We sell household appliances under our own brand and have them made under contract. Customers in small flats ask for a flat, simple robot vacuum sweeper that gets under sofas and needs neither dock nor app.

1. Round body, at most 270 mm across and 75 mm high; soft parts may reach beyond it. At most 1.7 kg.
2. Rated 7.4 V and 9 W. One charge gives 90 minutes on hard floor and 50 on carpet.
3. It charges from our existing adapter: 9 V, 0.5 A, 5.5 x 2.1 mm barrel plug, centre positive.
4. It travels at 0.18 m/s or more, climbs 15 degree ramps and crosses rug edges 3 mm high.
5. It sweeps a strip at least 90 mm wide, reaches the skirting on one side, and draws air with 500 Pa of suction.
6. It holds 0.1 L of dust. Emptying it and clearing hair take no tools; changing the battery takes a screwdriver at most.
7. It turns back at stairs and slows before walls. A head-on touch of 5 N must register.
8. One start control on top, and a separate way to switch the product off fully for storage and shipping.
9. We sell it in metallic red and in grey. A change of colour must not need new tools.
10. It works in dry homes at 5 to 35 °C, among dust, hair and pet fur. IEC 60335-2-2 applies to the product and IEC 62133 to its cells.
11. 50,000 a year.

The maker is a contract manufacturer of small appliances with its own toolroom, plastics, metal-forming, machining, painting and assembly. It has regular suppliers for motors, cells, electronics, castings, springs, rubber, foam, textiles and fasteners.

## Design

**Everything competes for height**

I start with the air, because the fan decides the height. For 500 Pa I take an impeller of 52 mm at 12,000 rpm. Its rim runs at 32.7 m/s, and half of 1.2 x 32.7² is about 640 Pa. Standing upright, its housing would be about 62 mm high even on its lowest side. With 8 mm of ground clearance and two 3.5 mm skins that makes 77 mm, over the limit. So the fan lies flat and its motor hangs below it in the clean-air duct.

That sets the plan. From the front come the caster, the battery lying flat, the fan motor, the roller, and a dust bin that fills the rear. The battery bay ends 29.4 mm ahead of the centre and the roller's hood begins 3.5 mm ahead of it, so the 23.8 mm motor just hangs between them. The main board lies on the roof of the bin bay, in the fan's exhaust. The body comes to 240 mm across and 65 mm high.

A bin lifted out through the top would need a second large opening in the cover and would take the board's place. As a drawer at the rear it needs neither. A sprung tongue in the bay's roof holds it, and two fingers pull it out.

**Wheels that must not lift off at the foot of a ramp**

At 1.5 kg, a 15 degree ramp asks for 1.5 x 9.81 x sin 15° = 3.8 N. That is 0.048 N m on each 50 mm wheel. A 370 motor gives 1.8 mN m; three spur stages of 12:60, 12:40 and 12:44 make 61:1, and at 90% a stage the wheel gets 0.08 N m. At 4,750 rpm the wheel turns at 78 rpm, or 0.20 m/s.

A motor in line with the axle would be simpler, but it would stand where the roller runs and leave about 80 mm between the two motors. The strip must be 90 mm wide. So the motor sits 45 mm ahead of the axle, and motor, gearbox and wheel swing together about the motor's own axis. Its leads then hardly move.

Rigid wheels would hang in the air at the foot of a ramp, where the body bridges from caster to tail. The arm can drop 15 degrees, which lowers the wheel by 11 mm. A spring pulls 5.4 N on a horn 18.5 mm above the pivot, so the tyre gets 5.4 x 18.5 / 44.7 = 2.2 N. On the level, the arm rests on a stop right over the axle, and the horn carries no weight. I estimate that it stays there up to 3.5 N of thrust per wheel, against the rated 3.2 N. Near full drop the arm trips a microswitch, which tells the controller that the robot has been lifted.

The driver limits each wheel to 0.2 N m. That puts 0.2 / 0.011 = 18.2 N on the last mesh, and 18.2 / (4.2 x 0.5 x 0.25) = 35 MPa on the 12-tooth acetal pinion there, against 14 MPa at rated torque. Acetal yields at about 65 MPa, so I accept that for short stalls. The last wheel is die-cast in zinc in one piece with its axle, since it drives the hub through two flats.

**Getting dirt in, and hair out**

The roller is 109 mm long, with tufts over 100 mm. A flat 280 motor drives it at 5.2:1, which gives 1,040 rpm and about 0.01 N m. The flats matter: the motor lies above the hood, and a round can of 24 mm would cut into it. The ABS core is moulded round a 6 mm stainless axle and drilled for 34 tufts. The guard below it hooks in at the rear and clips at the front, so finger and thumb free the roller. It rides on skids 3.8 mm above the floor.

A side brush at the front right sweeps about 2 mm past the robot's side. Its geared motor is bought complete, at 160 rpm and 0.02 N m. A screwed hub would ask for a screwdriver whenever hair has wound round it. So a sprung tongue in the hub snaps into a groove of the shaft, and I estimate that it lets go at 6 N.

Air passes a rubber flap, a coarse screen and a pleated filter, then leaves the bin by a slot of 36 x 4 mm. That slot is the throat of the path, squeezed between filter and roof.

**The cover is the bumper**

A separate front bow would need its own guides and a moving seam across the paint. I let the whole top shell slide 3 mm instead, on four greased pillars. Two springs of 0.6 N return it, and two lever switches trip after 1.9 mm. The price is slack in the leads of everything mounted in the shell. Three upright boards, one at the front and one on each side, look down for stairs and out for walls. They see out through polycarbonate strips that pass infrared.

**Supply**

Two 18650 cells give 7.4 V and 1,300 mAh. The charger needs 9.6 V and the adapter gives 9, so a step-up converter sits between them. The start button halts the drives; a rocker switch beside the jack, under a hatch, cuts off everything but the charger. The charger joins ahead of that switch, so the robot charges while off. A transistor that only the adapter's voltage turns on parts charger and pack; without it the sleeping charger would draw an estimated 0.08 mA and empty a full pack in under two years. Fan and brushes return over one shunt. They draw 0.85 A at rated load, and the controller cuts them at 1.1 A. Plugs that are alike are wired alike, so a swapped lead damages nothing. The harnesses from the front run along both sides of the fan, and the wheels' leads have slack at the pivots.

**Making it 50,000 times**

At this volume every plastic piece earns a steel mould. Walls get 0.6 degrees of draft. Where the two halves shut on each other they lean about 3 degrees, which saves slides in most pieces. Chassis, battery door and fan housing are flame-retardant PC-ABS, because they enclose cells and fan. The visible cover is ABS and painted, so red and grey share their tools. The wheels' gearboxes are acetal and the roller's is PA6; seals and pads are die-cut.

Assembly runs upward from the chassis: caster, switches, edge boards and side-brush motor, then the wheel modules under their covers. Roller drive, fan, bumper springs and main board follow. The shell arrives complete with panel, button, switch and jack, and is held from below. Battery, roller, guard, side brush and bin go in last, which is also how they come out in service.

**Check against the brief**

- Size and mass: met, 240 x 65 mm and 1.5 kg.
- Power: met, 1.2 A x 7.4 V = 8.9 W on carpet.
- Running time: nine tenths of the pack is 1.17 Ah. At 1.2 A that is 58 minutes on carpet, met on paper with a new pack. Hard floor isn't shown: 0.77 A gives 91 minutes, but on estimated currents, with the fan at nine tenths of its speed and no reserve for ageing. At full speed it is 0.89 A, or 79 minutes. The pack needs cells of more than 0.89 x 1.5 / 0.9 = 1.5 Ah, which come in the same size, and is then to be tested.
- Adapter: met through the converter; charging is to be tested.
- Speed: met, 0.20 m/s at 7.4 V and rated torque. Near the end of a charge, at 6 V, that torque leaves (5,600 x 6 / 7.4 - 850) / 61 = 60 rpm, or only 0.16 m/s, so the 0.18 m/s aren't shown there. What level floor really asks has to be worked out, the motor wound faster if need be, and the result tested.
- Ramp: met for torque. At its foot only the springs load the tyres, which then need a friction coefficient of about 0.5: to be tested.
- Rug edges: met for clearance, with 3.8 mm at the lowest hard part; the climb itself is to be tested.
- Sweeping width and edge: met, 100 mm and 2 mm past the side.
- Suction: not shown. The 640 Pa leave 140 for losses, and only about 20 at the fan's hard-floor speed. The losses have to be worked out and slot or fan enlarged to suit; then to be tested, above all behind the narrow slot.
- Dust: met for room, about 0.12 L up to the screen. The inlet's sill lies only 6 mm above the bin's floor, and 0.1 L spread evenly lies about 11 mm deep, against the flap. Sill and flap must sit higher, or a rib must hold the dirt back; whether the flap then still opens in a bin more than half full is to be tested.
- Emptying and battery: met; the battery door has two screws.
- Hair: met at the roller and at the side brush, whose hub pulls off by hand; whether it stays put on rug edges is to be tested. Missed at the caster, which has to be picked clean in place. It must snap in instead, and its roller into its fork, so that both pull out by hand. How a snapped stem still swivels freely, and how the roller's pin snaps in with only 1.2 mm of the fork's leg behind it, has to be worked out; whether both then stay put on rug edges is to be tested.
- Stairs and walls: to be tested on dark and glossy floors.
- Head-on touch: springs and switches take about 2.5 N, which leaves half of the 5 N for friction. Met on paper from 35 mm up, to be tested; missed below that. The shell's front must reach down ahead of the tub as far as a 15 degree ramp allows, and what its travel then adds to the body's length has to be worked out.
- Controls: met; what still leaks from the pack with the switch off is to be tested.
- Colours: met.
- Standards and temperature: to be tested.
- Volume: met for moulding; even at two minutes a shot, 50,000 take a mould 1,700 hours a year. Assembly time has to be worked out.

Some weak spots stay open. Anything too low for the shell's front, even once that reaches further down, meets the fixed tub and doesn't register; whether your point 7 allows that is for you to answer. A touch on the flank pushes across the slide. A jammed side brush may draw too little current to be noticed, and then only its thermal protector guards it, so it needs a shunt of its own. Roller and guard don't float, so deep carpet loads them more. The wheels have no brake beyond gear friction.

The model that follows doesn't yet have the changes to caster, shell, cells, bin inlet and shunt that I ask for above. They and the open sums for speed and suction hold up its release, because without them points 2 and 4 to 7 of your brief aren't fully met or shown.

design.py (build123d, millimetres) builds the pieces and their assembly, and ends with product, the parts list, where each made piece names the folder of its shop programs. Its other words: bodies: what moves as one, the first standing still; joins: how the copies of a body hold; joints: a tree, each at 0 in the pose drawn; stops: copies that meet at the end of a range; couples: gears, screws, belts and cables; followers: pushed along until they touch; rolls: how it runs on the floor; springs: their two ends; cables: drawn only; order: each copy with the way it comes from, and how far; show: about six seconds of the product at work; along: threaded on before the wire is fixed; limbs: a latch, tab or flap that bends as part of its piece; yearly: how many are made in a year; spec: the ratings, loads, sizes and flows of such a product; turn: leaves its place by turning; drives: what moves each axis; tools: tool points with their payload. Part 1 of 4:

FILE: design.py
"""Slim round robot vacuum. The front is -x, the robot's right side +y."""

import functools
import math

from build123d import *


# Moulding and screws
DRAFT, LEAD_IN = 0.6, 0.3
SHUT_OFF = 3  # the draft of windows in which one half of a mould shuts on the other
WALL = 3
SKIN = 3.5  # tub and top shell
RIB, FLOOR_RIB = 1.6, 2.6
PILOT = {2.2: 1.7, 2.9: 2.3}  # ISO 7049 tapping screws in ABS
CLEAR = {2.2: 2.5, 2.9: 3.2}
BOSS = {2.2: 5, 2.9: 6.4}
MACHINE_CLEAR = {2: 2.2, 3: 3.2}  # ISO 273, fine
FLANGE = 2  # what a screw clamps
WASHER_T = 0.8
FOAM_T, FELT_T = 2, 1
END_PLAY, RUNNING = 0.15, 0.12  # of gears, at each end and on the diameter
PRESS = 0.04  # on the core of a steel pin or shaft; its knurl stands 0.15 over the core and isn't drawn
SIDES = {"left": -1, "right": 1}

# Top shell
RADIUS, HEIGHT = 120, 65
SKIRT_Z, SKIRT_T = 40, 2
RIM_Z = 42.5  # the rounded rim starts here, level with the top of the tub
CREASE_R, CREASE_Z = 114, 50.5
DOME_R, DOME_EDGE_Z, DOME_Z = 110, 53.5, 59.8
CROWN_Z, CROWN_KNEE = 64.8, (70, 62)  # top of the raised U
# Outlines of four arcs: front, rear, half width, its place, side radius, end radii, corner radii
RIDGE_FOOT = (-135, 71, 53.5, -5, 320, (300, 110), (8, 42))
RIDGE_TOP = (-135, 35, 40.5, -10, 420, (300, 100), (8, 27))
RIDGE_Z = (52, 66)
RIDGE_BLEND, DOME_BLEND, SEAM_ROUND = 2, 5, 0.5  # at the foot of the U, at the dome's edge, and along the seams of panel and hatch
OPENING = (-95.5, 36.3, 39, -20, 560, (150, 120), (13, 27))
COLLAR_Z = 53
# The whole shell is the bumper: it slides on four greased pillars, its spigots in their slots
BUMP_TRAVEL = 3
SHELL_SCREWS = [(x, s * y) for x, y in ((-89, 44), (40.5, 93)) for s in (-1, 1)]
SHELL_SEAT_Z, SHELL_BOSS, SPIGOT_D, SHELL_WASHER = 40, 8.4, 5.4, (3.2, 9)
SPIGOT_Z = SHELL_SEAT_Z - FLANGE - 0.3
HOOP_R, HOOP_Z = 110, 44.2  # a rib round the dome, and ribs from it inward: bearing, inner end
HOOP_GAP = (139, 8.5)  # over the side brush's motor: bearing, half span
SHELL_RIBS = [(8, 95), (20, 100), (38, 96), (74, 104), (112, 104), (123, 105)]

# Inner panel, hatch and button
PANEL_WALL, PANEL_GAP, HATCH_GAP = 2.5, 0.3, 0.9
SLOPE_X, SLOPE_FOOT_X, HATCH_X = -42, -56.8, -56
SHELF_Z, TROUGH_X, TROUGH_Z = 52, -77, 40.8
HINGE_X, HINGE_Z, HINGE_D, HATCH_SWING = -80, 54.5, 3, 70
CATCH_X, CATCH_Y, CATCH_W, CATCH_BARB, CATCH_ROOT_Z = -61, 33, 5, 0.5, 59
PANEL_EARS, EAR_W, EAR_PILOT = [(-66, 41, 51.4), (-5, 41.8, 55.5), (38.6, 13, 56.9)], 10, 5  # x, y, height of the seat
EAR_WALL_X, EAR_WALL_Y = 32.7, 36.2  # inner faces of the walls on which the rear and the middle ears hang
BUTTON_D, RING_D, BUTTON_TRAVEL = 20, 24, 0.25
BUTTON_LIFT = 0.4  # play over the collar, so that no tolerance holds the switch down
LENS_D, LENS_NECK, LENS_X = 2.5, 2.6, (-17, -25)
KEY_BOARD = (-29, 19.5, -10, 10)
KEY_BOARD_Z, KEY_BOARD_T = 55.6, 1.2
KEY_BOARD_HOLES, KEY_PLUG_Y = [(16, 5), (-21, -6)], -4
TACT_H = 4.3
CONTROL_X, CONTROL_Y = -66, 15  # main switch and charging jack, under the hatch
ROCKER_CUT, ROCKER_PIVOT_Z, ROCKER_THROW = (13.5, 8.5), 0.75, 22  # 15 x 10.5 rocker switch
JACK_D, JACK_NUT_H = 8, 4  # 5.5 x 2.1 barrel jack, M8 x 1

# Tub
TUB_R, FLOOR_R = 117, 104
UNDER_Z, KNEE_Z = 8, 20.3
FLOOR_Z = UNDER_Z + SKIN
VENT_ANGLES = range(49, 63, 2)
DUST_WALL_Z = (33, 37)  # inside and outside the wheels
WELL_RIB_X = (-13, 2, 17)
PAIRED_RIBS = [  # x0, x1, y0, y1 of the middle line, and the top
    (-19.5, -19.5, 21, 61, 28), (-30, -1, 28, 28, 30), (-24, -1, 51, 51, 30), (-44, -44, 38, 64, 16), (-56, -24, 54, 54, 15.5),
    (42, 42, 100, 117, 32), (-84, -72, 27, 27, 27),
]
LEFT_RIBS = [(-75, -75, -95, -42, 36), (-110, -58, -54, -54, 35), (-110, -72, -67, -67, 35), (-88, -88, -67, -47, 34), (-84, -62, -42, -42, 34)]

# The shell's strips, and its bar that meets springs and switches
STRIP_R, STRIP_Z = 119.8, (35, 39.7)
STRIPS = [(180, 17), (128, 25), (232, 25)]  # bearing of the middle, half span
NOTCH_Z, NOTCH_PLAY = STRIP_Z[0] - 0.5, 0.7  # the strips give way into notches of the wall, which are this many degrees wider
TOOTH_Z, TOOTH_SPAN = SKIRT_Z - 0.5, 30  # between the notches the skirt passes over the wall
TONGUE_R, TONGUE_INSET, TONGUE_W, TONGUE_T, TONGUE_HOLE = 110.5, 3, 6.5, 1.8, 2.4
TONGUE_SLOT = 3.4  # one tongue locates a strip, and the other's slot takes up the scatter of its length
BUMPER_X, BUMPER_Y, BUMPER_Z = (-104.6, -99.3), 35, 39.7
BUMPER_SCREWS = [(-102.1, s * 9) for s in (-1, 1)]
BUMPER_TAB_X, BUMPER_FINGER_X = -101.5, -102  # the faces that meet the switches and the springs
BUMPER_SPRING_Y, BUMPER_SPRING_Z, BUMPER_SPRING_L = 17, 29, 14
FINGER_ROOF_Z = (31.9, 34.4)
SWITCH_T, SWITCH_HOLE, SWITCH_PITCH, SWITCH_PRESSED = 5.8, 2, 6.5, 5.9  # 13 x 6 lever microswitch, which trips 7 from its holes
BUMPER_SWITCH = (BUMPER_TAB_X + BUMP_TRAVEL + SWITCH_PRESSED, 29, 26)  # it trips after 1.9 of the travel

# Edge boards with the drop and obstacle sensors: they stand upright, their own x along the wall, their y upward
EDGE_ANGLES, EDGE_R, EDGE_T = (180, 114.5, 245.5), 107.3, 1.2
EDGE_BOARD = (-10.5, 10.5, 15, 40.5)
EDGE_CHEEK_Z, EDGE_FIN_Z, EDGE_PLUG_Z = 33, 39, 30.3
EDGE_WINDOW, EDGE_WINDOW_Z = (107.6, 113.2, 0.7, 9), 23
BOARD_T, BOARD_CORNER, BOARD_HOLE = 1.6, 2, 2.4

# Wheel modules: their own z runs outward along the axle, their x from pivot to axle
WHEEL_D, WHEEL_W, HUB_D, HUB_FLANGE, TREADS = 50, 14, 32, 1.5, 24
TYRE_STRETCH, TREAD_W = 0.8, 6
WHEEL_X, TRACK = 5, 187
MODULE, BACKLASH = 0.5, 0.08
PINION, PINION_W, SHIFT = 12, 3.8, 0.3
WHEEL_GEARS = (60, 40, 44)
GEAR_X = [sum(MODULE * (PINION + z) / 2 for z in WHEEL_GEARS[:k]) for k in range(4)]
ARM = GEAR_X[3]
ARM_Y, PIVOT_Z, DROP = 67, 30, 15
TILT = math.degrees(math.asin((PIVOT_Z - WHEEL_D / 2) / ARM))
PIVOT_X = WHEEL_X - ARM * math.cos(math.radians(TILT))
CASE_WALL, CASE_H = 1.8, 14.6
CASE_LOBES = [(0, 15.5), (GEAR_X[1], 18), (ARM, 14)]
CASE_LUGS, LUG_D = [(-17, 0), (35, 16.4), (35, -16.4)], 5.2
MOTOR_SEAT = 8.4
LAYERS = [(10.8, 13.8), (7, 10.2), (2.2, 6.4)]  # the faces of the three wheels
GEAR_BOSS_Z = LAYERS[1][0] - 0.55
GEAR_PINS = [(CASE_WALL, 14), (-1.6, 12)]  # foot and length
SLEEVE_D, TRUNNION_D = 28, 8
WELL_Y = TRACK / 2 + WHEEL_W / 2 + 1.5
HORN_R, HORN_W, HORN_T = 19, 5, 2.5
HORN_Y = ARM_Y + CASE_H - HORN_T / 2
AXLE_D, AXLE_FLATS, AXLE_SHOULDER, AXLE_END = 5.6, 4.4, LAYERS[1][1], 27.8
WHEEL_AT = TRACK / 2 - WHEEL_W / 2 - ARM_Y
HUB_SEAT, HUB_WEB = WHEEL_AT + 0.9, 2.2
SADDLE_Y = [(63.7, 66.7), (83.7, 86.7)]
COVER_Z = 46
COVER_SCREWS = [(-57.5, 54.5), (-21, 62), (-30, 90.5), (28, 71.7)]
BRIDGE_Y, BRIDGE_RIB_Y, BRIDGE_RIB_H = (68.3, 74.8), (68.7, 71.7), 3.5  # the cover reaches over the axle
ANCHOR_X, ANCHOR_Z, HOOK_HOLE = 27, 48.5, 1.6
DROP_SWITCH = (PIVOT_X - HORN_R * math.sin(math.radians(TILT + DROP)) - HORN_W / 2 - SWITCH_PRESSED, 75.5, FLOOR_Z)
PIN_D = 2  # ISO 2338

# Motors
MOTOR_D, MOTOR_SCREW, SHAFT_D, SHAFT_L = 24.4, 8.5, 2, 8
WHEEL_MOTOR_L, WHEEL_MOTOR_BOSS = 30.8, (6.5, 1.7)  # size 370
ROLLER_MOTOR_D, ROLLER_MOTOR_FLATS, ROLLER_MOTOR_L, ROLLER_MOTOR_BOSS, ROLLER_SHAFT_L = 24.2, 18.3, 30.8, (8, 2), 10  # size 280
FAN_MOTOR_D, FAN_MOTOR_L, MOTOR_BOSS = 23.8, 26.9, (6, 1.2)  # size 260

# Caster
CASTER_X, TRAIL = -88, 5
CASTER_D, CASTER_W, CASTER_PIN, CASTER_PIN_L = 18, 10, 3, 16
WELL_R, WELL_Z, STEM_D, STEM_Z = 15.3, 21.5, 6, 31
STEM_TOP = STEM_Z + 0.4  # the stem stands proud of its socket, so that it turns under its washer

# Side brush
BRUSH_AT, BRUSH_SEAT_Z, BRUSH_WELL_R = (-74, 64.5), 17.5, 12
BRUSH_HUB_R, BRUSH_HUB_Z = 11, (5.5, 8)
BRUSH_ROOT, BRUSH_DROOP, BRUSH_PHASE = (4.5, 9.6), 15, 105  # radius and height of a tuft's root
BRUSH_SHAFT, BRUSH_SHAFT_L, BRUSH_FLAT = 4, 9, 1.5
BRUSH_GROOVE = (3.4, 4.6, 3.2)  # its two ends, from the motor's front, and its diameter
BRUSH_TONGUE = (2.2, 1.3, 0.4)  # width, thickness and barb of the hub's sprung tongue, which lets go at about 6 N
BRUSH_ANGLES, BRUSH_TUFT_L, BRUSH_TUFT_DEPTH = (0, 120, 240), 54, 6.8  # the tips sweep 2 past the robot's side
BRUSH_BEND, BRUSH_TIP = 5.6, (2, 6)  # the floor bends each tip up by this much, and spreads it to this height and width
BRUSH_SCREWS = [(BRUSH_AT[0] + s * MOTOR_SCREW, BRUSH_AT[1]) for s in (1, -1)]
TUFT_D, TUFT_GRIP = 2.5, 0.08

# Roller and its drive: their own z runs along +y, their x upward
ROLLER_X, ROLLER_Z, ROLLER_D, ROLLER_L = 15, 14, 27.6, 109
CORE_D, ROLLER_AXLE, PEG = 14, 6, 8
TUFTS, TUFT_PITCH, TUFT_WAVE, TUFT_DEPTH = 17, 6, 40, 3
ROLLER_TUFT_L = (ROLLER_D - CORE_D) / 2 + TUFT_DEPTH
BRISTLE_BITE = 0.7  # free bristles reach this much further; they are drawn as short as the floor bends them
ROLLER_AXLE_Z, AXLE_CHAMFER = (-60, 59.2), 0.5
FELT_D, FELT_HOLE = 16.6, 10.4
HOOD_R, HOOD_Y = 15.5, 56
BUSH_R, BUSH_END_Y = 8.5, -64
ROLLER_GEARS = (44, 24, 34)  # the idler's wheel and pinion, the roller's wheel
IDLER_X = MODULE * (ROLLER_GEARS[1] + ROLLER_GEARS[2]) / 2
ROLLER_MOTOR_X = IDLER_X + MODULE * (PINION + ROLLER_GEARS[0]) / 2
DRIVE_H, IDLER_Z, IDLER_PIN_L, ROLLER_GEAR_TOP = 8.4, (5.4, 8), 10, 5.1
DRIVE_LUGS = [(0, 13), (34, 9.5), (34, -9.5)]
DRIVE_FEET = [(-4.5, 60.5, 20), (37, 60.5, 47)]

# Roller guard: two hooks at the rear, and two clips at the front that finger and thumb pinch open
GUARD_X, SOLE_Z, SKID_Z, GUARD_SADDLE_D, GUARD_TROUGH_D = -4.2, 5, 3.8, 17.4, 30
HOOK_Y, LEDGE_X, LEDGE_Z = (60, 65), 29.6, 9.8
CLIP_X, CLIP_Y, CLIP_Z, CLIP_T, CLIP_BARB = (-11.5, -4.5), (37.6, 43.9), 26, 1.5, 0.7
DIMPLE, DIMPLE_Z = (-18, GUARD_X, 37.3, 54), (13.5, 16)  # room for a fingertip; its ceiling, and the top on which the barb rests
LIP_X, LIP_T, LIP_ROOT_Z, LIP_L = 30.6, (1, 0.8), 9, 104  # the root's front face; thickness of root and blade
LIP_SLOPE, LIP_TIP_Z = 38, 0.3

# Bin; only its rear wall and grip show
BAY_X, BAY_Y, BAY_Z, BULKHEAD = 33.5, 80.5, 40.2, 2.5
ROOF_Z = BAY_Z + SKIN
BIN_X, BIN_Y, BIN_Z, BIN_WALL, BIN_KNEE_Z = 35.4, 77.5, 37, 2.5, 17
LID_Z, LID_PLAY, KEEPER_Y = BIN_Z + FLANGE, 0.25, 72
RAIL_Y = BIN_Y + 0.4
RAILS = [(40, 52, 4, 1.5), (58, 81, 14, 8.6)]  # front, rear, length and fall of the ramp; the rear one picks the bin up from the floor
BIN_NOSE = (8, 4)  # length and width of the bevel that finds the bay
INLET, OUTLET = (51, 16.5, 23.3), (18, 31.5, 35.5)  # half width, sill, lintel
FILTER, FILTER_Z, SCREEN_T = (28, 76, 5.5), 25, 1.5
BOX_WALL, GROOVE, LEDGE_T = 1.8, 1.5, 1.8  # the filter's box, and the grooves in which the screen slides
FLAP_T, FLAP_Z, FLAP_HINGE_Z, FLAP_ROOM = 0.5, (15.3, 29), 24.5, 7  # the inlet's flap swings in ahead of the box
BOX_X = BIN_X + BIN_WALL + FLAP_ROOM
FILTER_X = BOX_X + BOX_WALL + FILTER[0] / 2
DETENT_X, DETENT_H, DETENT_ARM = BOX_X + 2.7, 1.25, (17, 2)  # on two sprung fingers of the screen
TOE_Y, TOE_Z = (56, 64), (33, 34.8)  # the lid's two hooks
FINGER_WELL_X, FINGER_WELL_Y = 100, 18  # behind the rear wall, open below; the lid's snap hangs in it
SNAP_X, SNAP_W, SNAP_Z, SNAP_BARB, THUMB_R = FINGER_WELL_X + 0.2, 10, 23.5, 0.6, 119.5
SEAL_W, SEAL_T = 3, 2.5
GRIP_X, GRIP_R, GRIP_Z, GRIP_SPAN = 11, 109, (17.2, 26), 33
# The seal's 3 N keep the bin pressed against the catch, which gives 0.2 to them and lets go at about 14 N
BIN_CATCH_X, BIN_CATCH, BIN_CATCH_DEPTH, BIN_CATCH_ANGLE = 62, (24, 12, 2), 1.4, 50

# Fan
FAN_X, FAN_Z, FAN_SEAT_Z = -16.5, 39.5, 41.5
FAN_PAD_T, FAN_PLATE_T, SCROLL_WALL = 1, 1.5, 1.8
EYE_R, IMPELLER_D, BLADES = 17.5, 52, 11
SCROLL = [(-50, 27.3), (0, 28), (45, 28.6), (90, 29.2), (180, 30.6), (225, 33), (270, 36)]  # bearing, radius
SCROLL_Z, SCROLL_MOUTH_X, SCROLL_TONGUE_Y = 51.3, 10, -20
DUCT_X, DUCT_Y, DUCT_Z = -35, 18, 38.5
FAN_LEAD_X, FAN_LEAD_D = 5.5, 1
FAN_SCREWS = [(-22, 36), (-45, -28), (18, -24)]

# Battery and main board
PACK, PACK_X, PACK_Z = (37, 67.5, 18.4), -51, 11.8
PACK_ROOF_Z = 31.6
DOOR_SCREW_Y = 41
PACK_LEAD, PACK_PLUG, PACK_LEAD_HOLE = (-55, -26), (10, 5.5, 10), 13  # Molex Micro-Fit 3.0, 3-pole
MAIN_BOARD, MAIN_BOARD_Z = (40, 90, -48, 48), 45.5
MAIN_HOLES = [(x, y) for x in (44, 84) for y in (-44, 44)]
FRONT_PLUGS = {"front sensor": -36.5, "jack": -27.8, "battery": -16.2, "fan": -4.6, "button": 4.1, "roller": 12.8, "switch": 23, "brush": 33.2}  # y of the sockets
SIDE_PLUGS = {"wheel": 53, "bumper": 62, "drop": 68, "edge": 75.5}  # x
PIN_RISE = {1: 1.3, 1.25: 1.6, 1.5: 1.9, 2: 2.6, 3: 2.2}  # of a socket's pins over its board, by their pitch


def polar(r, angle, about=(0, 0)):
    return about[0] + r * math.cos(math.radians(angle)), about[1] + r * math.sin(math.radians(angle))


def both(*points):
    """The points and their mirror images on the other side of the robot."""
    return [(p[0], s * p[1], *p[2:]) for p in points for s in (-1, 1)]


def rect(x0, x1, y0, y1, radius=0, twin=False):
    with BuildSketch() as s:
        middle = ((x0 + x1) / 2, (y0 + y1) / 2)
        with Locations(*(both(middle) if twin else [middle])):
            if radius:
                RectangleRounded(abs(x1 - x0), abs(y1 - y0), radius)
            else:
                Rectangle(abs(x1 - x0), abs(y1 - y0))
    return s.sketch


def discs(d, *points):
    with BuildSketch() as s:
        with Locations(*[p[:2] for p in points or [(0, 0)]]):
            Circle(d / 2)
    return s.sketch


def slots(d, *points, extra=0):
    """The room that a round of this diameter sweeps as it goes back with the shell."""
    with BuildSketch() as s:
        with Locations(*[(p[0] + BUMP_TRAVEL / 2, p[1]) for p in points]):
            SlotCenterToCenter(BUMP_TRAVEL + extra, d)
    return s.sketch


def poly(*points):
    """A closed outline; a third number rounds that corner."""
    if sum(a[0] * b[1] - b[0] * a[1] for a, b in zip(points, points[1:] + points[:1])) < 0:
        points = points[::-1]
    with BuildSketch() as s:
        Polygon(*[p[:2] for p in points], align=None)
        for x, y, radius in (p for p in points if len(p) == 3):
            fillet(s.vertices().sort_by_distance((x, y, 0))[0], radius)
    return s.sketch


def belt(lobes, inset=0):
    """The outline round a row of circles (x, radius) on the x axis."""
    with BuildSketch() as s:
        with Locations(*[(x, 0) for x, _ in lobes[:1]]):
            Circle(lobes[0][1] - inset)
        for (xa, ra), (xb, rb) in zip(lobes, lobes[1:]):
            a = math.degrees(math.acos((ra - rb) / (xb - xa)))
            Polygon(polar(ra - inset, -a, (xa, 0)), polar(rb - inset, -a, (xb, 0)), polar(rb - inset, a, (xb, 0)), polar(ra - inset, a, (xa, 0)), align=None)
            with Locations((xb, 0)):
                Circle(rb - inset)
    return s.sketch


def sector(r0, r1, half):
    with BuildSketch() as s:
        Circle(r1)
        Circle(r0, mode=Mode.SUBTRACT)
        Polygon((0, 0), polar(2 * r1, -half), (2 * r1, 0), polar(2 * r1, half), align=None, mode=Mode.INTERSECT)
    return s.sketch


def rise(sketch, z0, z1, draft=DRAFT, mode=Mode.ADD):
    """Extrudes a plan from z0 up or down to z1; it narrows toward z1."""
    extrude(Pos(Z=z0) * sketch, amount=z1 - z0, taper=draft, mode=mode)


def cut(sketch, z0, z1, draft=DRAFT):
    rise(sketch, z0, z1, draft, Mode.SUBTRACT)


def capped(sketch, z0, z1, radius, draft=DRAFT, mode=Mode.ADD):
    """As rise, with the edge round the far end rounded."""
    with BuildPart() as solid:
        rise(sketch, z0, z1, draft)
        fillet(level(solid, z1), radius)
    add(solid.part, mode=mode)


def level(solid, z):
    """The edges that lie at this height."""
    return ShapeList(e for e in solid.edges() if all(abs((e @ t).Z - z) < 0.001 for t in (0, 0.5, 1)))


def creases(solid, least):
    """The edges at which faces meet at more than this angle, each with the normals of its two faces."""
    normals = {}
    for face in solid.faces():
        for edge in face.edges():
            normals.setdefault(edge, []).append(face.normal_at(edge @ 0.5))
    return {edge: pair for edge, pair in normals.items() if pair[0].get_angle(pair[-1]) > least}


def corners(room, mouth):
    """The sharp edges of a room, but for those round its mouth at this height."""
    rim = level(room, mouth)
    return [edge for edge in creases(room, 10) if edge not in rim]


def roots(solid, where):
    """The inside corners in which the walls of a solid meet, as far as their middles lie in this region."""
    return [edge for edge, (a, b) in creases(solid, 50).items() if where(edge @ 0.5) and solid.is_inside(edge @ 0.5 + (a - b) * 0.1)]


def bore(d, z0, z1, *points, draft=0):
    """Holes from z0 to z1, with a lead-in at z0."""
    r, lead, taper = d / 2, math.copysign(LEAD_IN, z1 - z0), abs(z1 - z0) * math.tan(math.radians(draft))
    hole = revolve_section(poly((0, z0), (r + LEAD_IN, z0), (r, z0 + lead), (r - taper, z1), (0, z1)))
    add([Pos(*p[:2]) * hole for p in points or [(0, 0)]], mode=Mode.SUBTRACT)


def peg(d, z0, z1, *points):
    """Pegs from z0 to z1, with a lead-in at the tip."""
    r, lead = d / 2, math.copysign(LEAD_IN, z1 - z0)
    pin = revolve_section(poly((0, z0), (r, z0), (r, z1 - lead), (r - LEAD_IN, z1), (0, z1)))
    add([Pos(*p[:2]) * pin for p in points or [(0, 0)]])


def revolve_section(sketch):
    with BuildPart() as solid:
        turn(sketch)
    return solid.part


def across(sketch, y0, y1, mode=Mode.ADD):
    """Extrudes a side view (x, z) from y0 to y1."""
    extrude(Plane.XZ.offset(-y0) * sketch, amount=y0 - y1, mode=mode)


def turn(sketch, at=(0, 0), mode=Mode.ADD):
    """Revolves a half section (r, z) about the upright through at."""
    revolve((Pos(*at) * (Plane.XZ * sketch)).faces(), Axis((*at, 0), (0, 0, 1)), mode=mode)


# Top shell, panel, hatch and button

def plan(outline, grow=0, x0=-200, x1=200):
    """An outline of four arcs with round corners, grown all round and kept between x0 and x1."""
    front, rear, half, widest, side_r, end_r, corner_r = outline
    with BuildSketch() as s:
        with Locations(Location((front + end_r[0], 0))):
            Circle(end_r[0] + grow)
        with Locations(Location((rear - end_r[1], 0), 180)):
            Circle(end_r[1] + grow, mode=Mode.INTERSECT)
        for side in (-1, 1):
            with Locations((widest, side * (half - side_r))):
                Circle(side_r + grow, mode=Mode.INTERSECT)
        fillet(s.vertices().sort_by(Axis.X)[:2], corner_r[0] + grow)
        fillet(s.vertices().sort_by(Axis.X)[-2:], corner_r[1] + grow)
        add(rect(x0, x1, -RADIUS, RADIUS), mode=Mode.INTERSECT)
    return s.sketch


@functools.cache
def crown(drop=0):
    """All that lies under the top face of the raised U, lowered by drop."""
    knee, edge = (CROWN_KNEE[0], CROWN_KNEE[1] - drop), (DOME_R + 1, DOME_EDGE_Z - 1 - drop)
    with BuildPart() as solid:
        with BuildSketch(Plane.XZ):
            with BuildLine():
                middle = TangentArc((0, CROWN_Z - drop), knee, tangent=(1, 0))
                TangentArc(knee, edge, tangent=middle % 1)
                Polyline(edge, (edge[0], 30), (0, 30), (0, CROWN_Z - drop))
            make_face()
        revolve(axis=Axis.Z)
    return solid.part.rotate(Axis.Z, 90)


@functools.cache
def ridge(drop=0):
    """The raised U, which fades out at the front rim."""
    with BuildPart() as solid:
        loft([Pos(Z=z - drop) * plan(o) for o, z in zip((RIDGE_FOOT, RIDGE_TOP), RIDGE_Z)], ruled=True)
        if drop:
            rise(plan(RIDGE_FOOT), RIDGE_Z[0] - drop, SKIRT_Z, 0)
        add(crown(drop), mode=Mode.INTERSECT)
        if not drop:
            top = [f for f in solid.faces() if f.normal_at().Z > 0.97]
            fillet([e for e in solid.edges() if sum(e in f.edges() for f in top) == 1 and e.center().Z > DOME_EDGE_Z and math.hypot(e.center().X, e.center().Y) < DOME_R - 2], 2)
    return solid.part


@functools.cache
def dome(inset=0):
    """Dome, bevel and rounded rim; with an inset, the room under them."""
    skirt = min(inset, SKIRT_T)
    with BuildPart() as solid:
        with BuildSketch(Plane.XZ) as half:
            edge, crease = (DOME_R - inset / 2, DOME_EDGE_Z - inset), (CREASE_R - inset / 2, CREASE_Z - 0.9 * inset)
            rim = (RADIUS - 0.1 - skirt, RIM_Z)
            with BuildLine():
                TangentArc((0, DOME_Z - inset), edge, tangent=(1, 0))
                Line(edge, crease)
                TangentArc(rim, crease, tangent=(-0.04, 1))
                Polyline(rim, (RADIUS - skirt, SKIRT_Z), (0, SKIRT_Z), (0, DOME_Z - inset))
            make_face()
            if not inset:
                fillet(half.vertices().sort_by_distance((*edge, 0))[0], DOME_BLEND)
        revolve(axis=Axis.Z)
    return solid.part


def seam_edges(piece, outline):
    """The edges in which the top of the raised U meets this outline."""
    walls = Shell([Face.extrude(e, (0, 0, HEIGHT + 1)) for e in outline.edges()])
    return [e for e in piece.edges() if e.center().Z > DOME_EDGE_Z and all(walls.distance_to(e @ t) < 0.3 and crown().shell().distance_to(e @ t) < 0.05 for t in (0.1, 0.5, 0.9))]


def tongue_angles(half):
    return -(half - TONGUE_INSET), half - TONGUE_INSET


def collar_side():
    """Side view of the collar round the hatch and the finger slope; its ends lean, so that the mould can part along them."""
    return poly((-RADIUS, COLLAR_Z), (SLOPE_X - 1, COLLAR_Z), (SLOPE_X + 1, HEIGHT), (-RADIUS, HEIGHT))


def hinge_seat():
    # Side view of the hatch's bearings, open below
    r = HINGE_D / 2 + 0.1
    return poly((HINGE_X - r, COLLAR_Z - 1), (HINGE_X + r, COLLAR_Z - 1), (HINGE_X + r, HINGE_Z + r, r - 0.1), (HINGE_X - r, HINGE_Z + r, r - 0.1))


def make_top_shell():
    with BuildPart() as shell:
        add(dome())
        add(ridge())
        cap = shell.faces().filter_by(GeomType.SPHERE).sort_by(SortBy.AREA)[-1]
        fillet(cap.edges().filter_by(GeomType.CIRCLE, reverse=True), RIDGE_BLEND)
        add([dome(SKIN), ridge(SKIN)], mode=Mode.SUBTRACT)
        with BuildPart() as inside:  # collar and bosses
            rise(plan(OPENING, 2.4, x1=SLOPE_X + 2), HEIGHT, COLLAR_Z)
            across(collar_side(), -RADIUS, RADIUS, Mode.INTERSECT)
            rise(discs(SHELL_BOSS, *SHELL_SCREWS), HEIGHT, SHELL_SEAT_Z)
            rise(discs(BOSS[2.2] + 0.4, *BUMPER_SCREWS), HEIGHT, BUMPER_Z + WALL)
            turn(poly((HOOP_R - RIB - 0.4, DOME_Z), (HOOP_R - RIB - 0.2, HOOP_Z), (HOOP_R - 0.2, HOOP_Z), (HOOP_R, DOME_Z)))
            cut(Rot(Z=HOOP_GAP[0]) * sector(HOOP_R - 5, HOOP_R + 5, HOOP_GAP[1]), HOOP_Z - 1, HEIGHT)
            for a, r in SHELL_RIBS:
                for side in (-1, 1):
                    rise(Rot(Z=side * a) * rect(r, HOOP_R - 1, -1, 1), DOME_Z, HOOP_Z + 0.5)
            for x, y, z in PANEL_EARS:
                rise(discs(BOSS[2.2] + 0.4, *both((x, y))), HEIGHT, z)
            with BuildPart(mode=Mode.INTERSECT):
                add([dome(SKIN / 2), ridge(SKIN / 3)])
                rise(discs(2 * DOME_R + 1), SKIRT_Z, COLLAR_Z - 2, 0)
        cut(plan(OPENING, 0.1), HEIGHT + 1, COLLAR_Z - 4)
        fillet(seam_edges(shell, plan(OPENING)), SEAM_ROUND)
        posts = [polar(TONGUE_R, a + t) for a, half in STRIPS for t in tongue_angles(half)]  # they carry the strips
        rise(discs(TONGUE_HOLE + 2, *posts), CREASE_Z - 0.2, STRIP_Z[1])
        peg(TONGUE_HOLE - 0.08, STRIP_Z[1], STRIP_Z[1] - TONGUE_T - 0.4, *posts)
        peg(SPIGOT_D, SHELL_SEAT_Z, SPIGOT_Z, *SHELL_SCREWS)
        bore(PILOT[2.9], SPIGOT_Z, SPIGOT_Z + 13.5, *SHELL_SCREWS, draft=DRAFT)
        bore(PILOT[2.2], BUMPER_Z + WALL, BUMPER_Z + 10.3, *BUMPER_SCREWS, draft=DRAFT)
        for x, y, z in PANEL_EARS:
            bore(PILOT[2.2], z, z + EAR_PILOT, *both((x, y)))
        across(hinge_seat(), -OPENING[2], OPENING[2], Mode.SUBTRACT)
    return shell.part


def finger_slope(drop=0):
    """Side view of what lies under the finger slope and the panel behind it."""
    run = (SLOPE_X - SLOPE_FOOT_X) / (CROWN_Z - 1 - SHELF_Z)
    return poly((SLOPE_FOOT_X + drop - 6 * run, SHELF_Z - 6), (SLOPE_X + drop + 4 * run, CROWN_Z + 3), (60, CROWN_Z + 3), (60, SHELF_Z - 6))


def make_inner_panel():
    seat = KEY_BOARD_Z + KEY_BOARD_T
    (xa, ya, za), (xb, yb, zb), (xc, yc, zc) = PANEL_EARS
    with BuildPart() as panel:
        loft([Pos(Z=SHELF_Z - FLANGE) * plan(OPENING, 0.1 - PANEL_GAP), Pos(Z=HEIGHT) * plan(OPENING, -0.06 - PANEL_GAP)])
        add(crown(), mode=Mode.INTERSECT)
        fillet(seam_edges(panel, plan(OPENING, -PANEL_GAP)), SEAM_ROUND)
        across(finger_slope(), -50, 50, Mode.INTERSECT)
        with BuildPart(mode=Mode.SUBTRACT) as hollow:
            add(crown(PANEL_WALL))
            across(finger_slope(3.2), -50, 50, Mode.INTERSECT)
            fillet(hollow.edges().sort_by_distance((SLOPE_X, 0, CROWN_Z))[0], PANEL_WALL / 2)
            wall = EAR_W / 2 + 0.5  # the middle and rear ears hang on these walls
            cut(rect(xb - wall, xb + wall, EAR_WALL_Y, yb, twin=True), HEIGHT, zb - FLANGE)
            cut(rect(EAR_WALL_X, xc, yc - wall, yc + wall, twin=True), HEIGHT, zc - FLANGE)
            fillet([hollow.edges().sort_by_distance(p)[0] for p in both((xb, EAR_WALL_Y, CROWN_Z), (EAR_WALL_X, yc, CROWN_Z))], PANEL_WALL / 2)
        with BuildPart():  # the pocket under the hatch
            rise(plan(OPENING, 2.5, x1=SLOPE_FOOT_X + 1), COLLAR_Z, SHELF_Z - FLANGE, 0)
            back, top, foot = TROUGH_X + FLANGE, SHELF_Z - FLANGE, TROUGH_Z - FLANGE
            capped(plan(OPENING, 2.5, x1=SLOPE_FOOT_X + 1), top, foot, 1.5 * FLANGE)
            behind = poly((0, top), (back, top, FLANGE / 2), (back - 0.15, foot, 1.5 * FLANGE), (back - 5, foot), (back - 5, foot - 1), (0, foot - 1))
            across(behind, -50, 50, Mode.SUBTRACT)
            cut(plan(OPENING, 0.4), COLLAR_Z, SHELF_Z, 0)
            with BuildPart(mode=Mode.SUBTRACT) as trough:
                rise(plan(OPENING, 0.4, x1=TROUGH_X), SHELF_Z, TROUGH_Z)
                fillet(corners(trough, SHELF_Z), FLANGE / 2)
        fillet(panel.edges().sort_by_distance((SLOPE_FOOT_X, 0, SHELF_Z))[0], FLANGE / 2)
        rise(rect(xa - 5, xa + 5, ya - 6, ya + 3.2, 1, twin=True), za - FLANGE, za, 0)  # ears
        cut(rect(xa - 3, xa + 3, ya - 4, ya + 4, twin=True), za, COLLAR_Z, 0)
        rise(rect(xb - EAR_W / 2, xb + EAR_W / 2, EAR_WALL_Y + 0.3, yb + 3.2, twin=True), zb, zb - FLANGE, 0)
        rise(rect(EAR_WALL_X + 0.3, xc + 3.2, yc - EAR_W / 2, yc + EAR_W / 2, twin=True), zc, zc - FLANGE, 0)
        for x, y, z in PANEL_EARS:
            cut(discs(CLEAR[2.2], *both((x, y))), z - 3, z + 1, 0)
        rise(discs(BOSS[2.2], *KEY_BOARD_HOLES), CROWN_Z - 2, seat)
        bore(PILOT[2.2], seat, seat + 6, *KEY_BOARD_HOLES)
        rise(rect(BUTTON_D / 2 + 0.7, BUTTON_D / 2 + 3, -0.7, 0.7), CROWN_Z - 2, CROWN_Z - 4.8, 0)  # keys the button
        hole = BUTTON_D / 2 + 0.3
        turn(poly((0, CROWN_Z - 4), (hole, CROWN_Z - 4), (hole, CROWN_Z - 0.9), (RING_D / 2 + 0.4, CROWN_Z + 0.1), (0, CROWN_Z + 0.1)), mode=Mode.SUBTRACT)
        cut(discs(LENS_D, *[(x, 0) for x in LENS_X]), CROWN_Z - 5, HEIGHT, 0)
        w, l = ROCKER_CUT[1] / 2, ROCKER_CUT[0] / 2
        cut(rect(CONTROL_X - w, CONTROL_X + w, CONTROL_Y - l, CONTROL_Y + l), SHELF_Z - 3, SHELF_Z + 1, 0)
        cut(discs(JACK_D + 0.2, (CONTROL_X, -CONTROL_Y)), SHELF_Z - 3, SHELF_Z + 1, 0)
        cut(rect(CATCH_X - 3.6, CATCH_X + 4.2, CATCH_Y - 2.4, CATCH_Y + 0.1, twin=True), SHELF_Z - 3, SHELF_Z + 1, 0)
    return panel.part


def make_hatch():
    under = SHELF_Z - 2.1
    with BuildPart() as hatch:
        add(crown())
        add(crown(PANEL_WALL), mode=Mode.SUBTRACT)
        with BuildPart():  # lugs, feet and spring legs
            lug = poly((HINGE_X - 2.7, HEIGHT), (HINGE_X - 2, HINGE_Z - 2, 1.8), (HINGE_X + 2, HINGE_Z - 2, 1.8), (HINGE_X + 2.7, HEIGHT))
            barb = [(CATCH_Y - 0.3, under - 2), (CATCH_Y + CATCH_BARB, under - 0.7), (CATCH_Y, under)]
            leg = [(CATCH_Y - 1.4, HEIGHT), (CATCH_Y - 1.2, under - 2), *barb, (CATCH_Y, CATCH_ROOT_Z), (50, CATCH_ROOT_Z), (50, HEIGHT)]
            for side in (-1, 1):
                with BuildPart():
                    across(lug, side * 30, side * 50)
                    rise(rect(HINGE_X - 5, HINGE_X + 5, side * 32.3, side * 50), HEIGHT, SHELF_Z, 1, Mode.INTERSECT)
                extrude(Plane.YZ.offset(CATCH_X - CATCH_W / 2) * poly(*[(side * y, z) for y, z in leg]), amount=CATCH_W)
            rise(rect(CATCH_X - 2.5, CATCH_X + 2.5, 26, 26 + RIB, twin=True), HEIGHT, SHELF_Z)
            add(crown(1), mode=Mode.INTERSECT)
        outline = plan(OPENING, 0.15 - HATCH_GAP, x1=HATCH_X + 0.15)
        rise(outline, SHELF_Z - 6, HEIGHT, mode=Mode.INTERSECT)
        fillet(seam_edges(hatch, outline), SEAM_ROUND)
        for side in (-1, 1):
            across(discs(HINGE_D, (HINGE_X, HINGE_Z)), side * 34, side * (OPENING[2] - 0.5))
    return hatch.part


def make_button():
    r, foot = BUTTON_D / 2, KEY_BOARD_Z + KEY_BOARD_T + TACT_H
    low = foot - BUTTON_LIFT
    with BuildPart() as button:
        hollow = [(1.7, foot), (1.8, HEIGHT - 1.8), (r - 1.4, HEIGHT - 1.8), (r - 1.3, low)]
        collar = [(r + 1.5, low), (r + 1.5, low + 1), (r, low + 1)]
        turn(poly((0, foot), *hollow, *collar, (r - 0.05, HEIGHT, 0.6), (0, HEIGHT)))
        cut(rect(r + 0.4, r + 2, -0.9, 0.9), low, low + 1, 0)
        with BuildSketch(Plane.XY.offset(HEIGHT)):  # moulded power symbol
            Circle(4)
            Circle(3, mode=Mode.SUBTRACT)
            add(rect(-5, 0, -1.6, 1.6), mode=Mode.SUBTRACT)
            add(rect(-5, -0.5, -0.5, 0.5))
        extrude(amount=-0.25, mode=Mode.SUBTRACT)
    return button.part


def make_lens():
    """A light pipe; its origin is the tip."""
    r = LENS_D / 2 - 0.06
    with BuildPart() as lens:
        turn(poly((0, -2 * LENS_NECK), (2, -2 * LENS_NECK), (2, -LENS_NECK), (r, -LENS_NECK), (r, 0, 0.4), (0, 0)))
    return lens.part


# Strips and bumper bar

def make_strip(half):
    """A pale rubbing strip that passes infrared; two tongues reach through the wall to the shell's posts."""
    z0, z1 = STRIP_Z
    with BuildPart() as strip:
        section = poly((STRIP_R - 2, z1), (STRIP_R - 1.9, z0), (STRIP_R - 0.1, z0, 0.7), (STRIP_R, z1))
        revolve((Rot(Z=-half) * (Plane.XZ * section)).faces(), Axis.Z, 2 * half)
        for a in tongue_angles(half):
            rise(Rot(Z=a) * rect(TONGUE_R - 2.4, STRIP_R - 1, -TONGUE_W / 2, TONGUE_W / 2, 1), z1 - TONGUE_T, z1, 0)
        hole, slot = (polar(TONGUE_R, a) for a in tongue_angles(half))
        cut(discs(TONGUE_HOLE, hole), z0, z1, 0)
        with BuildSketch(Plane.XY.offset(z1)), Locations(slot):
            SlotOverall(TONGUE_SLOT, TONGUE_HOLE, rotation=90)
        extrude(amount=-TONGUE_T, mode=Mode.SUBTRACT)
    return strip.part


def make_front_strip():
    return make_strip(STRIPS[0][1])


def make_side_strip():
    return make_strip(STRIPS[1][1])


def make_bumper():
    # The bar under the shell's front: two tabs press the switches, two fingers bear on the springs and roof their cradles
    (front, rear), x, y, (low, high) = BUMPER_X, BUMPER_FINGER_X, BUMPER_SPRING_Y, FINGER_ROOF_Z
    tip = BUMPER_SPRING_Z - 3.8
    with BuildPart() as bumper:
        nose = [(front + 0.3, tip), (x - 1, tip), (x - 0.02, tip + 1.2), (x + 0.04, low)]  # its slope pushes the spring back as the shell goes on
        across(poly((front + 0.1, BUMPER_Z), *nose, (x + 10, low), (x + 10, high), (rear + setback(BUMPER_Z - high), high), (rear, BUMPER_Z)), -BUMPER_Y, BUMPER_Y)
        rise(rect(front - 1, x + 11, y - 1.15, y + 1.15, twin=True), BUMPER_Z, tip, mode=Mode.INTERSECT)
        rise(rect(front, rear, -BUMPER_Y, BUMPER_Y), BUMPER_Z, BUMPER_Z + WALL, 0)
        rise(rect(BUMPER_TAB_X - 2.2, BUMPER_TAB_X + 0.1, BUMPER_SWITCH[1] - 5, BUMPER_Y, twin=True), BUMPER_Z, BUMPER_SWITCH[2] + 0.3)
        cut(discs(CLEAR[2.2], *BUMPER_SCREWS), BUMPER_Z, BUMPER_Z + WALL, 0)
    return bumper.part


# Chassis

@functools.cache
def tub(inset=0, top=RIM_Z):
    """The tub's outside; with an inset, its inside."""
    slant = inset * math.tan(math.radians(22.5))
    knee, wall = (TUB_R - 0.7 - inset, KNEE_Z + slant), [(TUB_R - inset, z) for z in sorted({RIM_Z, top})]
    with BuildPart() as solid:
        turn(poly((0, UNDER_Z + inset), (FLOOR_R - slant, UNDER_Z + inset, 5 - inset), (*knee, 2 if inset else 4), *wall, (0, top)))
    return solid.part


def arch(r, foot):
    """Side view of the roller bush: round above the roller's axis, flat below."""
    left, right = polar(r, 177, (ROLLER_X, ROLLER_Z)), polar(r, 3, (ROLLER_X, ROLLER_Z))
    with BuildSketch() as s:
        with BuildLine():
            ThreePointArc(right, (ROLLER_X, ROLLER_Z + r), left)
            Polyline(left, (left[0] - 0.1, foot), (right[0] + 0.1, foot), right)
        make_face()
    return s.sketch


@functools.cache
def hood(grow=0):
    """The room round the roller, with the pocket of its bush; grown, the wall round it."""
    r, axis = HOOD_R + grow, (ROLLER_X, ROLLER_Z)
    end, foot, open_end = (BAY_X - 1, UNDER_Z, HOOD_Y - 0.1) if grow else (BAY_X + 1, UNDER_Z - 1, HOOD_Y + 1)
    front, rear = polar(r, 177, axis), polar(r, 73, axis)
    with BuildSketch() as section:
        with BuildLine():
            ThreePointArc(front, polar(r, 125, axis), rear)
            Polyline(rear, (end, rear[1] - (end - rear[0]) * math.tan(math.radians(17))), (end, foot), (front[0] - 0.15, foot), front)
        make_face()
    with BuildPart() as solid:
        across(section.sketch, -70, 70)
        rise(rect(-10, 50, -HOOD_Y - grow - 0.2, 70), foot, 40, mode=Mode.INTERSECT)
        rise(rect(-10, 50, -70, open_end), foot, 40, DRAFT if grow else SHUT_OFF, Mode.INTERSECT)
        with BuildPart():
            across(arch(BUSH_R + 0.9 * grow, foot), -70, -HOOD_Y + 1)
            rise(rect(-10, 50, BUSH_END_Y - 0.9 * grow, 0), foot, 40, mode=Mode.INTERSECT)
    return solid.part


def pack_bay(grow=0):
    x, y = PACK[0] / 2 + 0.6 + grow, PACK[1] / 2 + 0.7 + grow
    return rect(PACK_X - x, PACK_X + x, -y, y, 1.5 + grow)


def wall_notches():
    """The outlines of the notches in the tub's front wall, each with the height of its sill."""
    notches = [(Rot(Z=a) * sector(TUB_R - SKIN - 0.6, RADIUS, half + NOTCH_PLAY), NOTCH_Z) for a, half in STRIPS]
    return [*notches, (Rot(Z=STRIPS[0][0]) * sector(TUB_R - SKIN - 1.2, RADIUS + 1, TOOTH_SPAN), TOOTH_Z)]


def edge_slot(angle):
    return Rot(Z=angle) * rect(EDGE_R - 0.22, EDGE_R + EDGE_T + 0.22, EDGE_BOARD[0] - 0.35, EDGE_BOARD[1] + 0.35)


def rail(front, rear, ramp, fall, drop=0, grow=0):
    """Side view of what lies over one of the bin's rails, lowered by drop and drawn on by grow."""
    z = BIN_Z - FLANGE - drop
    return poly((front - grow, ROOF_Z), (front - grow, z), (rear - ramp, z), (rear + grow, z - fall * (1 + grow / ramp)), (rear + grow, ROOF_Z))


def catch_face(z):
    """The point (x, z) at this height on the slope by which the catch holds the bin's lid."""
    return BIN_CATCH_X + (LID_Z - z) / math.tan(math.radians(BIN_CATCH_ANGLE)), z


def lean(height):
    """What the draft adds to a diameter over this height."""
    return round(2 * height * math.tan(math.radians(DRAFT)), 2)


def setback(height):
    """How far a shut-off leans over this height."""
    return height * math.tan(math.radians(SHUT_OFF))


def rail_window(sizes, side):
    """The way through the roof down to one of the bin's rails; it leans on its three free sides."""
    front, rear, _, fall = sizes
    foot = BIN_Z - FLANGE - fall
    grow = setback(ROOF_Z - foot) + 0.1
    with BuildPart() as window:
        rise(rect(front - grow, rear + grow, side * (RAIL_Y - grow), side * (BAY_Y + 5)), ROOF_Z, foot - 1, SHUT_OFF)
        rise(rect(BAY_X, RADIUS, -BAY_Y - 0.2, BAY_Y + 0.2), ROOF_Z, foot - 1, mode=Mode.INTERSECT)
        across(rail(*sizes, grow=1), -RADIUS, RADIUS, Mode.INTERSECT)
    return window.part


def outlet_window():
    """The way from the bay into the clean-air duct; it leans toward the bay."""
    sill, face = OUTLET[1], BAY_X + 0.35
    with BuildPart() as window:
        rise(rect(BAY_X - 4, BAY_X + 4, -DUCT_Y, DUCT_Y), ROOF_Z, sill)
        across(poly((0, sill), (face, sill), (face + setback(ROOF_Z - sill), ROOF_Z), (0, ROOF_Z)), -RADIUS, RADIUS, Mode.INTERSECT)
    return window.part


PILLARS = [  # places, top, screw; the tall ones are cored from below
    (both(*COVER_SCREWS), COVER_Z, 2.9),
    (FAN_SCREWS[:1], FAN_Z, 2.2),
    ([DRIVE_FEET[0][:2]], DRIVE_FEET[0][2], 2.2),
]


@functools.cache
def underside():
    """All that is sunk into the chassis from below."""
    low = UNDER_Z - 1
    with BuildPart() as room:
        rise(rect(BAY_X, RADIUS + 10, -BAY_Y, BAY_Y), low, BAY_Z)
        fillet(corners(room, low), WALL / 2)
        keeper = LID_Z + LID_PLAY  # two ribs keep the bin's front down
        for side in (-1, 1):
            across(poly((40, keeper), (50, keeper), (58, BAY_Z), (40, BAY_Z)), side * KEEPER_Y, side * (KEEPER_Y + FLOOR_RIB), Mode.SUBTRACT)
            for sizes in RAILS:
                across(rail(*sizes, drop=FLOOR_RIB), side * RAIL_Y, side * (BAY_Y + 2), Mode.SUBTRACT)
        add(hood())
        capped(pack_bay(), low, PACK_ROOF_Z, 1.2)
        rise(rect(PACK_X - 3.9, PACK_X + 3.9, 30, DOOR_SCREW_Y + 3.9, 3, twin=True), low, PACK_Z)
        capped(discs(2 * WELL_R, (CASTER_X, 0)), low, WELL_Z, WALL / 2)
        rise(discs(STEM_D + 0.3, (CASTER_X, 0)), WELL_Z, STEM_Z)
        ceiling = BRUSH_SEAT_Z - FLANGE  # the side brush's well is flared over the tufts
        turn(poly((0, low), (BRUSH_WELL_R + 6.2, low), (BRUSH_WELL_R + 6.2, UNDER_Z), (BRUSH_WELL_R, UNDER_Z + 2), (BRUSH_WELL_R - 0.1, ceiling), (0, ceiling)), BRUSH_AT)
        rise(slots(SHELL_WASHER[1] + 1.2, *SHELL_SCREWS), low, SHELL_SEAT_Z - FLANGE)
        for places, top, screw in PILLARS:
            if top - 10.5 > FLOOR_Z:
                rise(discs(BOSS[screw] - 2.2, *places), low, top - 10.5)
        rise(rect(*DIMPLE, twin=True), low, DIMPLE_Z[0])  # the guard's clips and hooks
        rise(rect(CLIP_X[0] - 4.5, CLIP_X[1] + 0.2, CLIP_Y[0] - 0.15, CLIP_Y[1] + 0.1, twin=True), DIMPLE_Z[0], DIMPLE_Z[1], 0)
        rise(rect(LEDGE_X - 4.2, LEDGE_X, HOOK_Y[0] - 0.3, HOOK_Y[1] + 0.3, twin=True), low, FLOOR_Z + 0.5)
        rise(discs(PILOT[2.2], *both((PACK_X, DOOR_SCREW_Y))), PACK_Z, PACK_Z + 5.4, 0)
        for a in EDGE_ANGLES:  # windows of the drop sensors, divided between lamp and receiver
            with BuildPart():
                rise(Rot(Z=a) * rect(EDGE_WINDOW[0], RADIUS, *EDGE_WINDOW[2:], twin=True), low, EDGE_WINDOW_Z, SHUT_OFF)
                rise(Rot(Z=a) * rect(FLOOR_R, EDGE_WINDOW[1], *EDGE_BOARD[:2]), low, EDGE_WINDOW_Z, mode=Mode.INTERSECT)
        inner, outer = SADDLE_Y[0][1] + 0.15, SADDLE_Y[1][0] - 0.15  # openings for the wheel arms
        slot = [(-40, inner), (21.5, inner), (21.5, 84.5), (30.9, 84.5), (30.9, WELL_Y - 0.1, 1), (-24, WELL_Y - 0.1), (-24, outer), (-49.6, outer), (-49.6, 78.3), (-40, 78.3)]
        with BuildPart():  # these and the vents end on the inside of the tub's skin
            for side in (-1, 1):
                rise(poly(*[(x, side * y, *corner) for x, y, *corner in slot]), low, KNEE_Z)
                for a in VENT_ANGLES:
                    rise(Rot(Z=side * a) * rect(105.5 if a < 60 else 107, 112.5, -0.95, 0.95), low, KNEE_Z + 1.5)
            add(tub(SKIN), mode=Mode.SUBTRACT)
        rise(rect(ROLLER_X - 15.8, ROLLER_X + 15.9, HOOD_Y, HOOD_Y + RIB + 0.3), low, FLOOR_Z)  # for the roller's drive
        rise(rect(ROLLER_X - 15.8, LEDGE_X, HOOD_Y, inner + 1), low, FLOOR_Z)
    return room.part
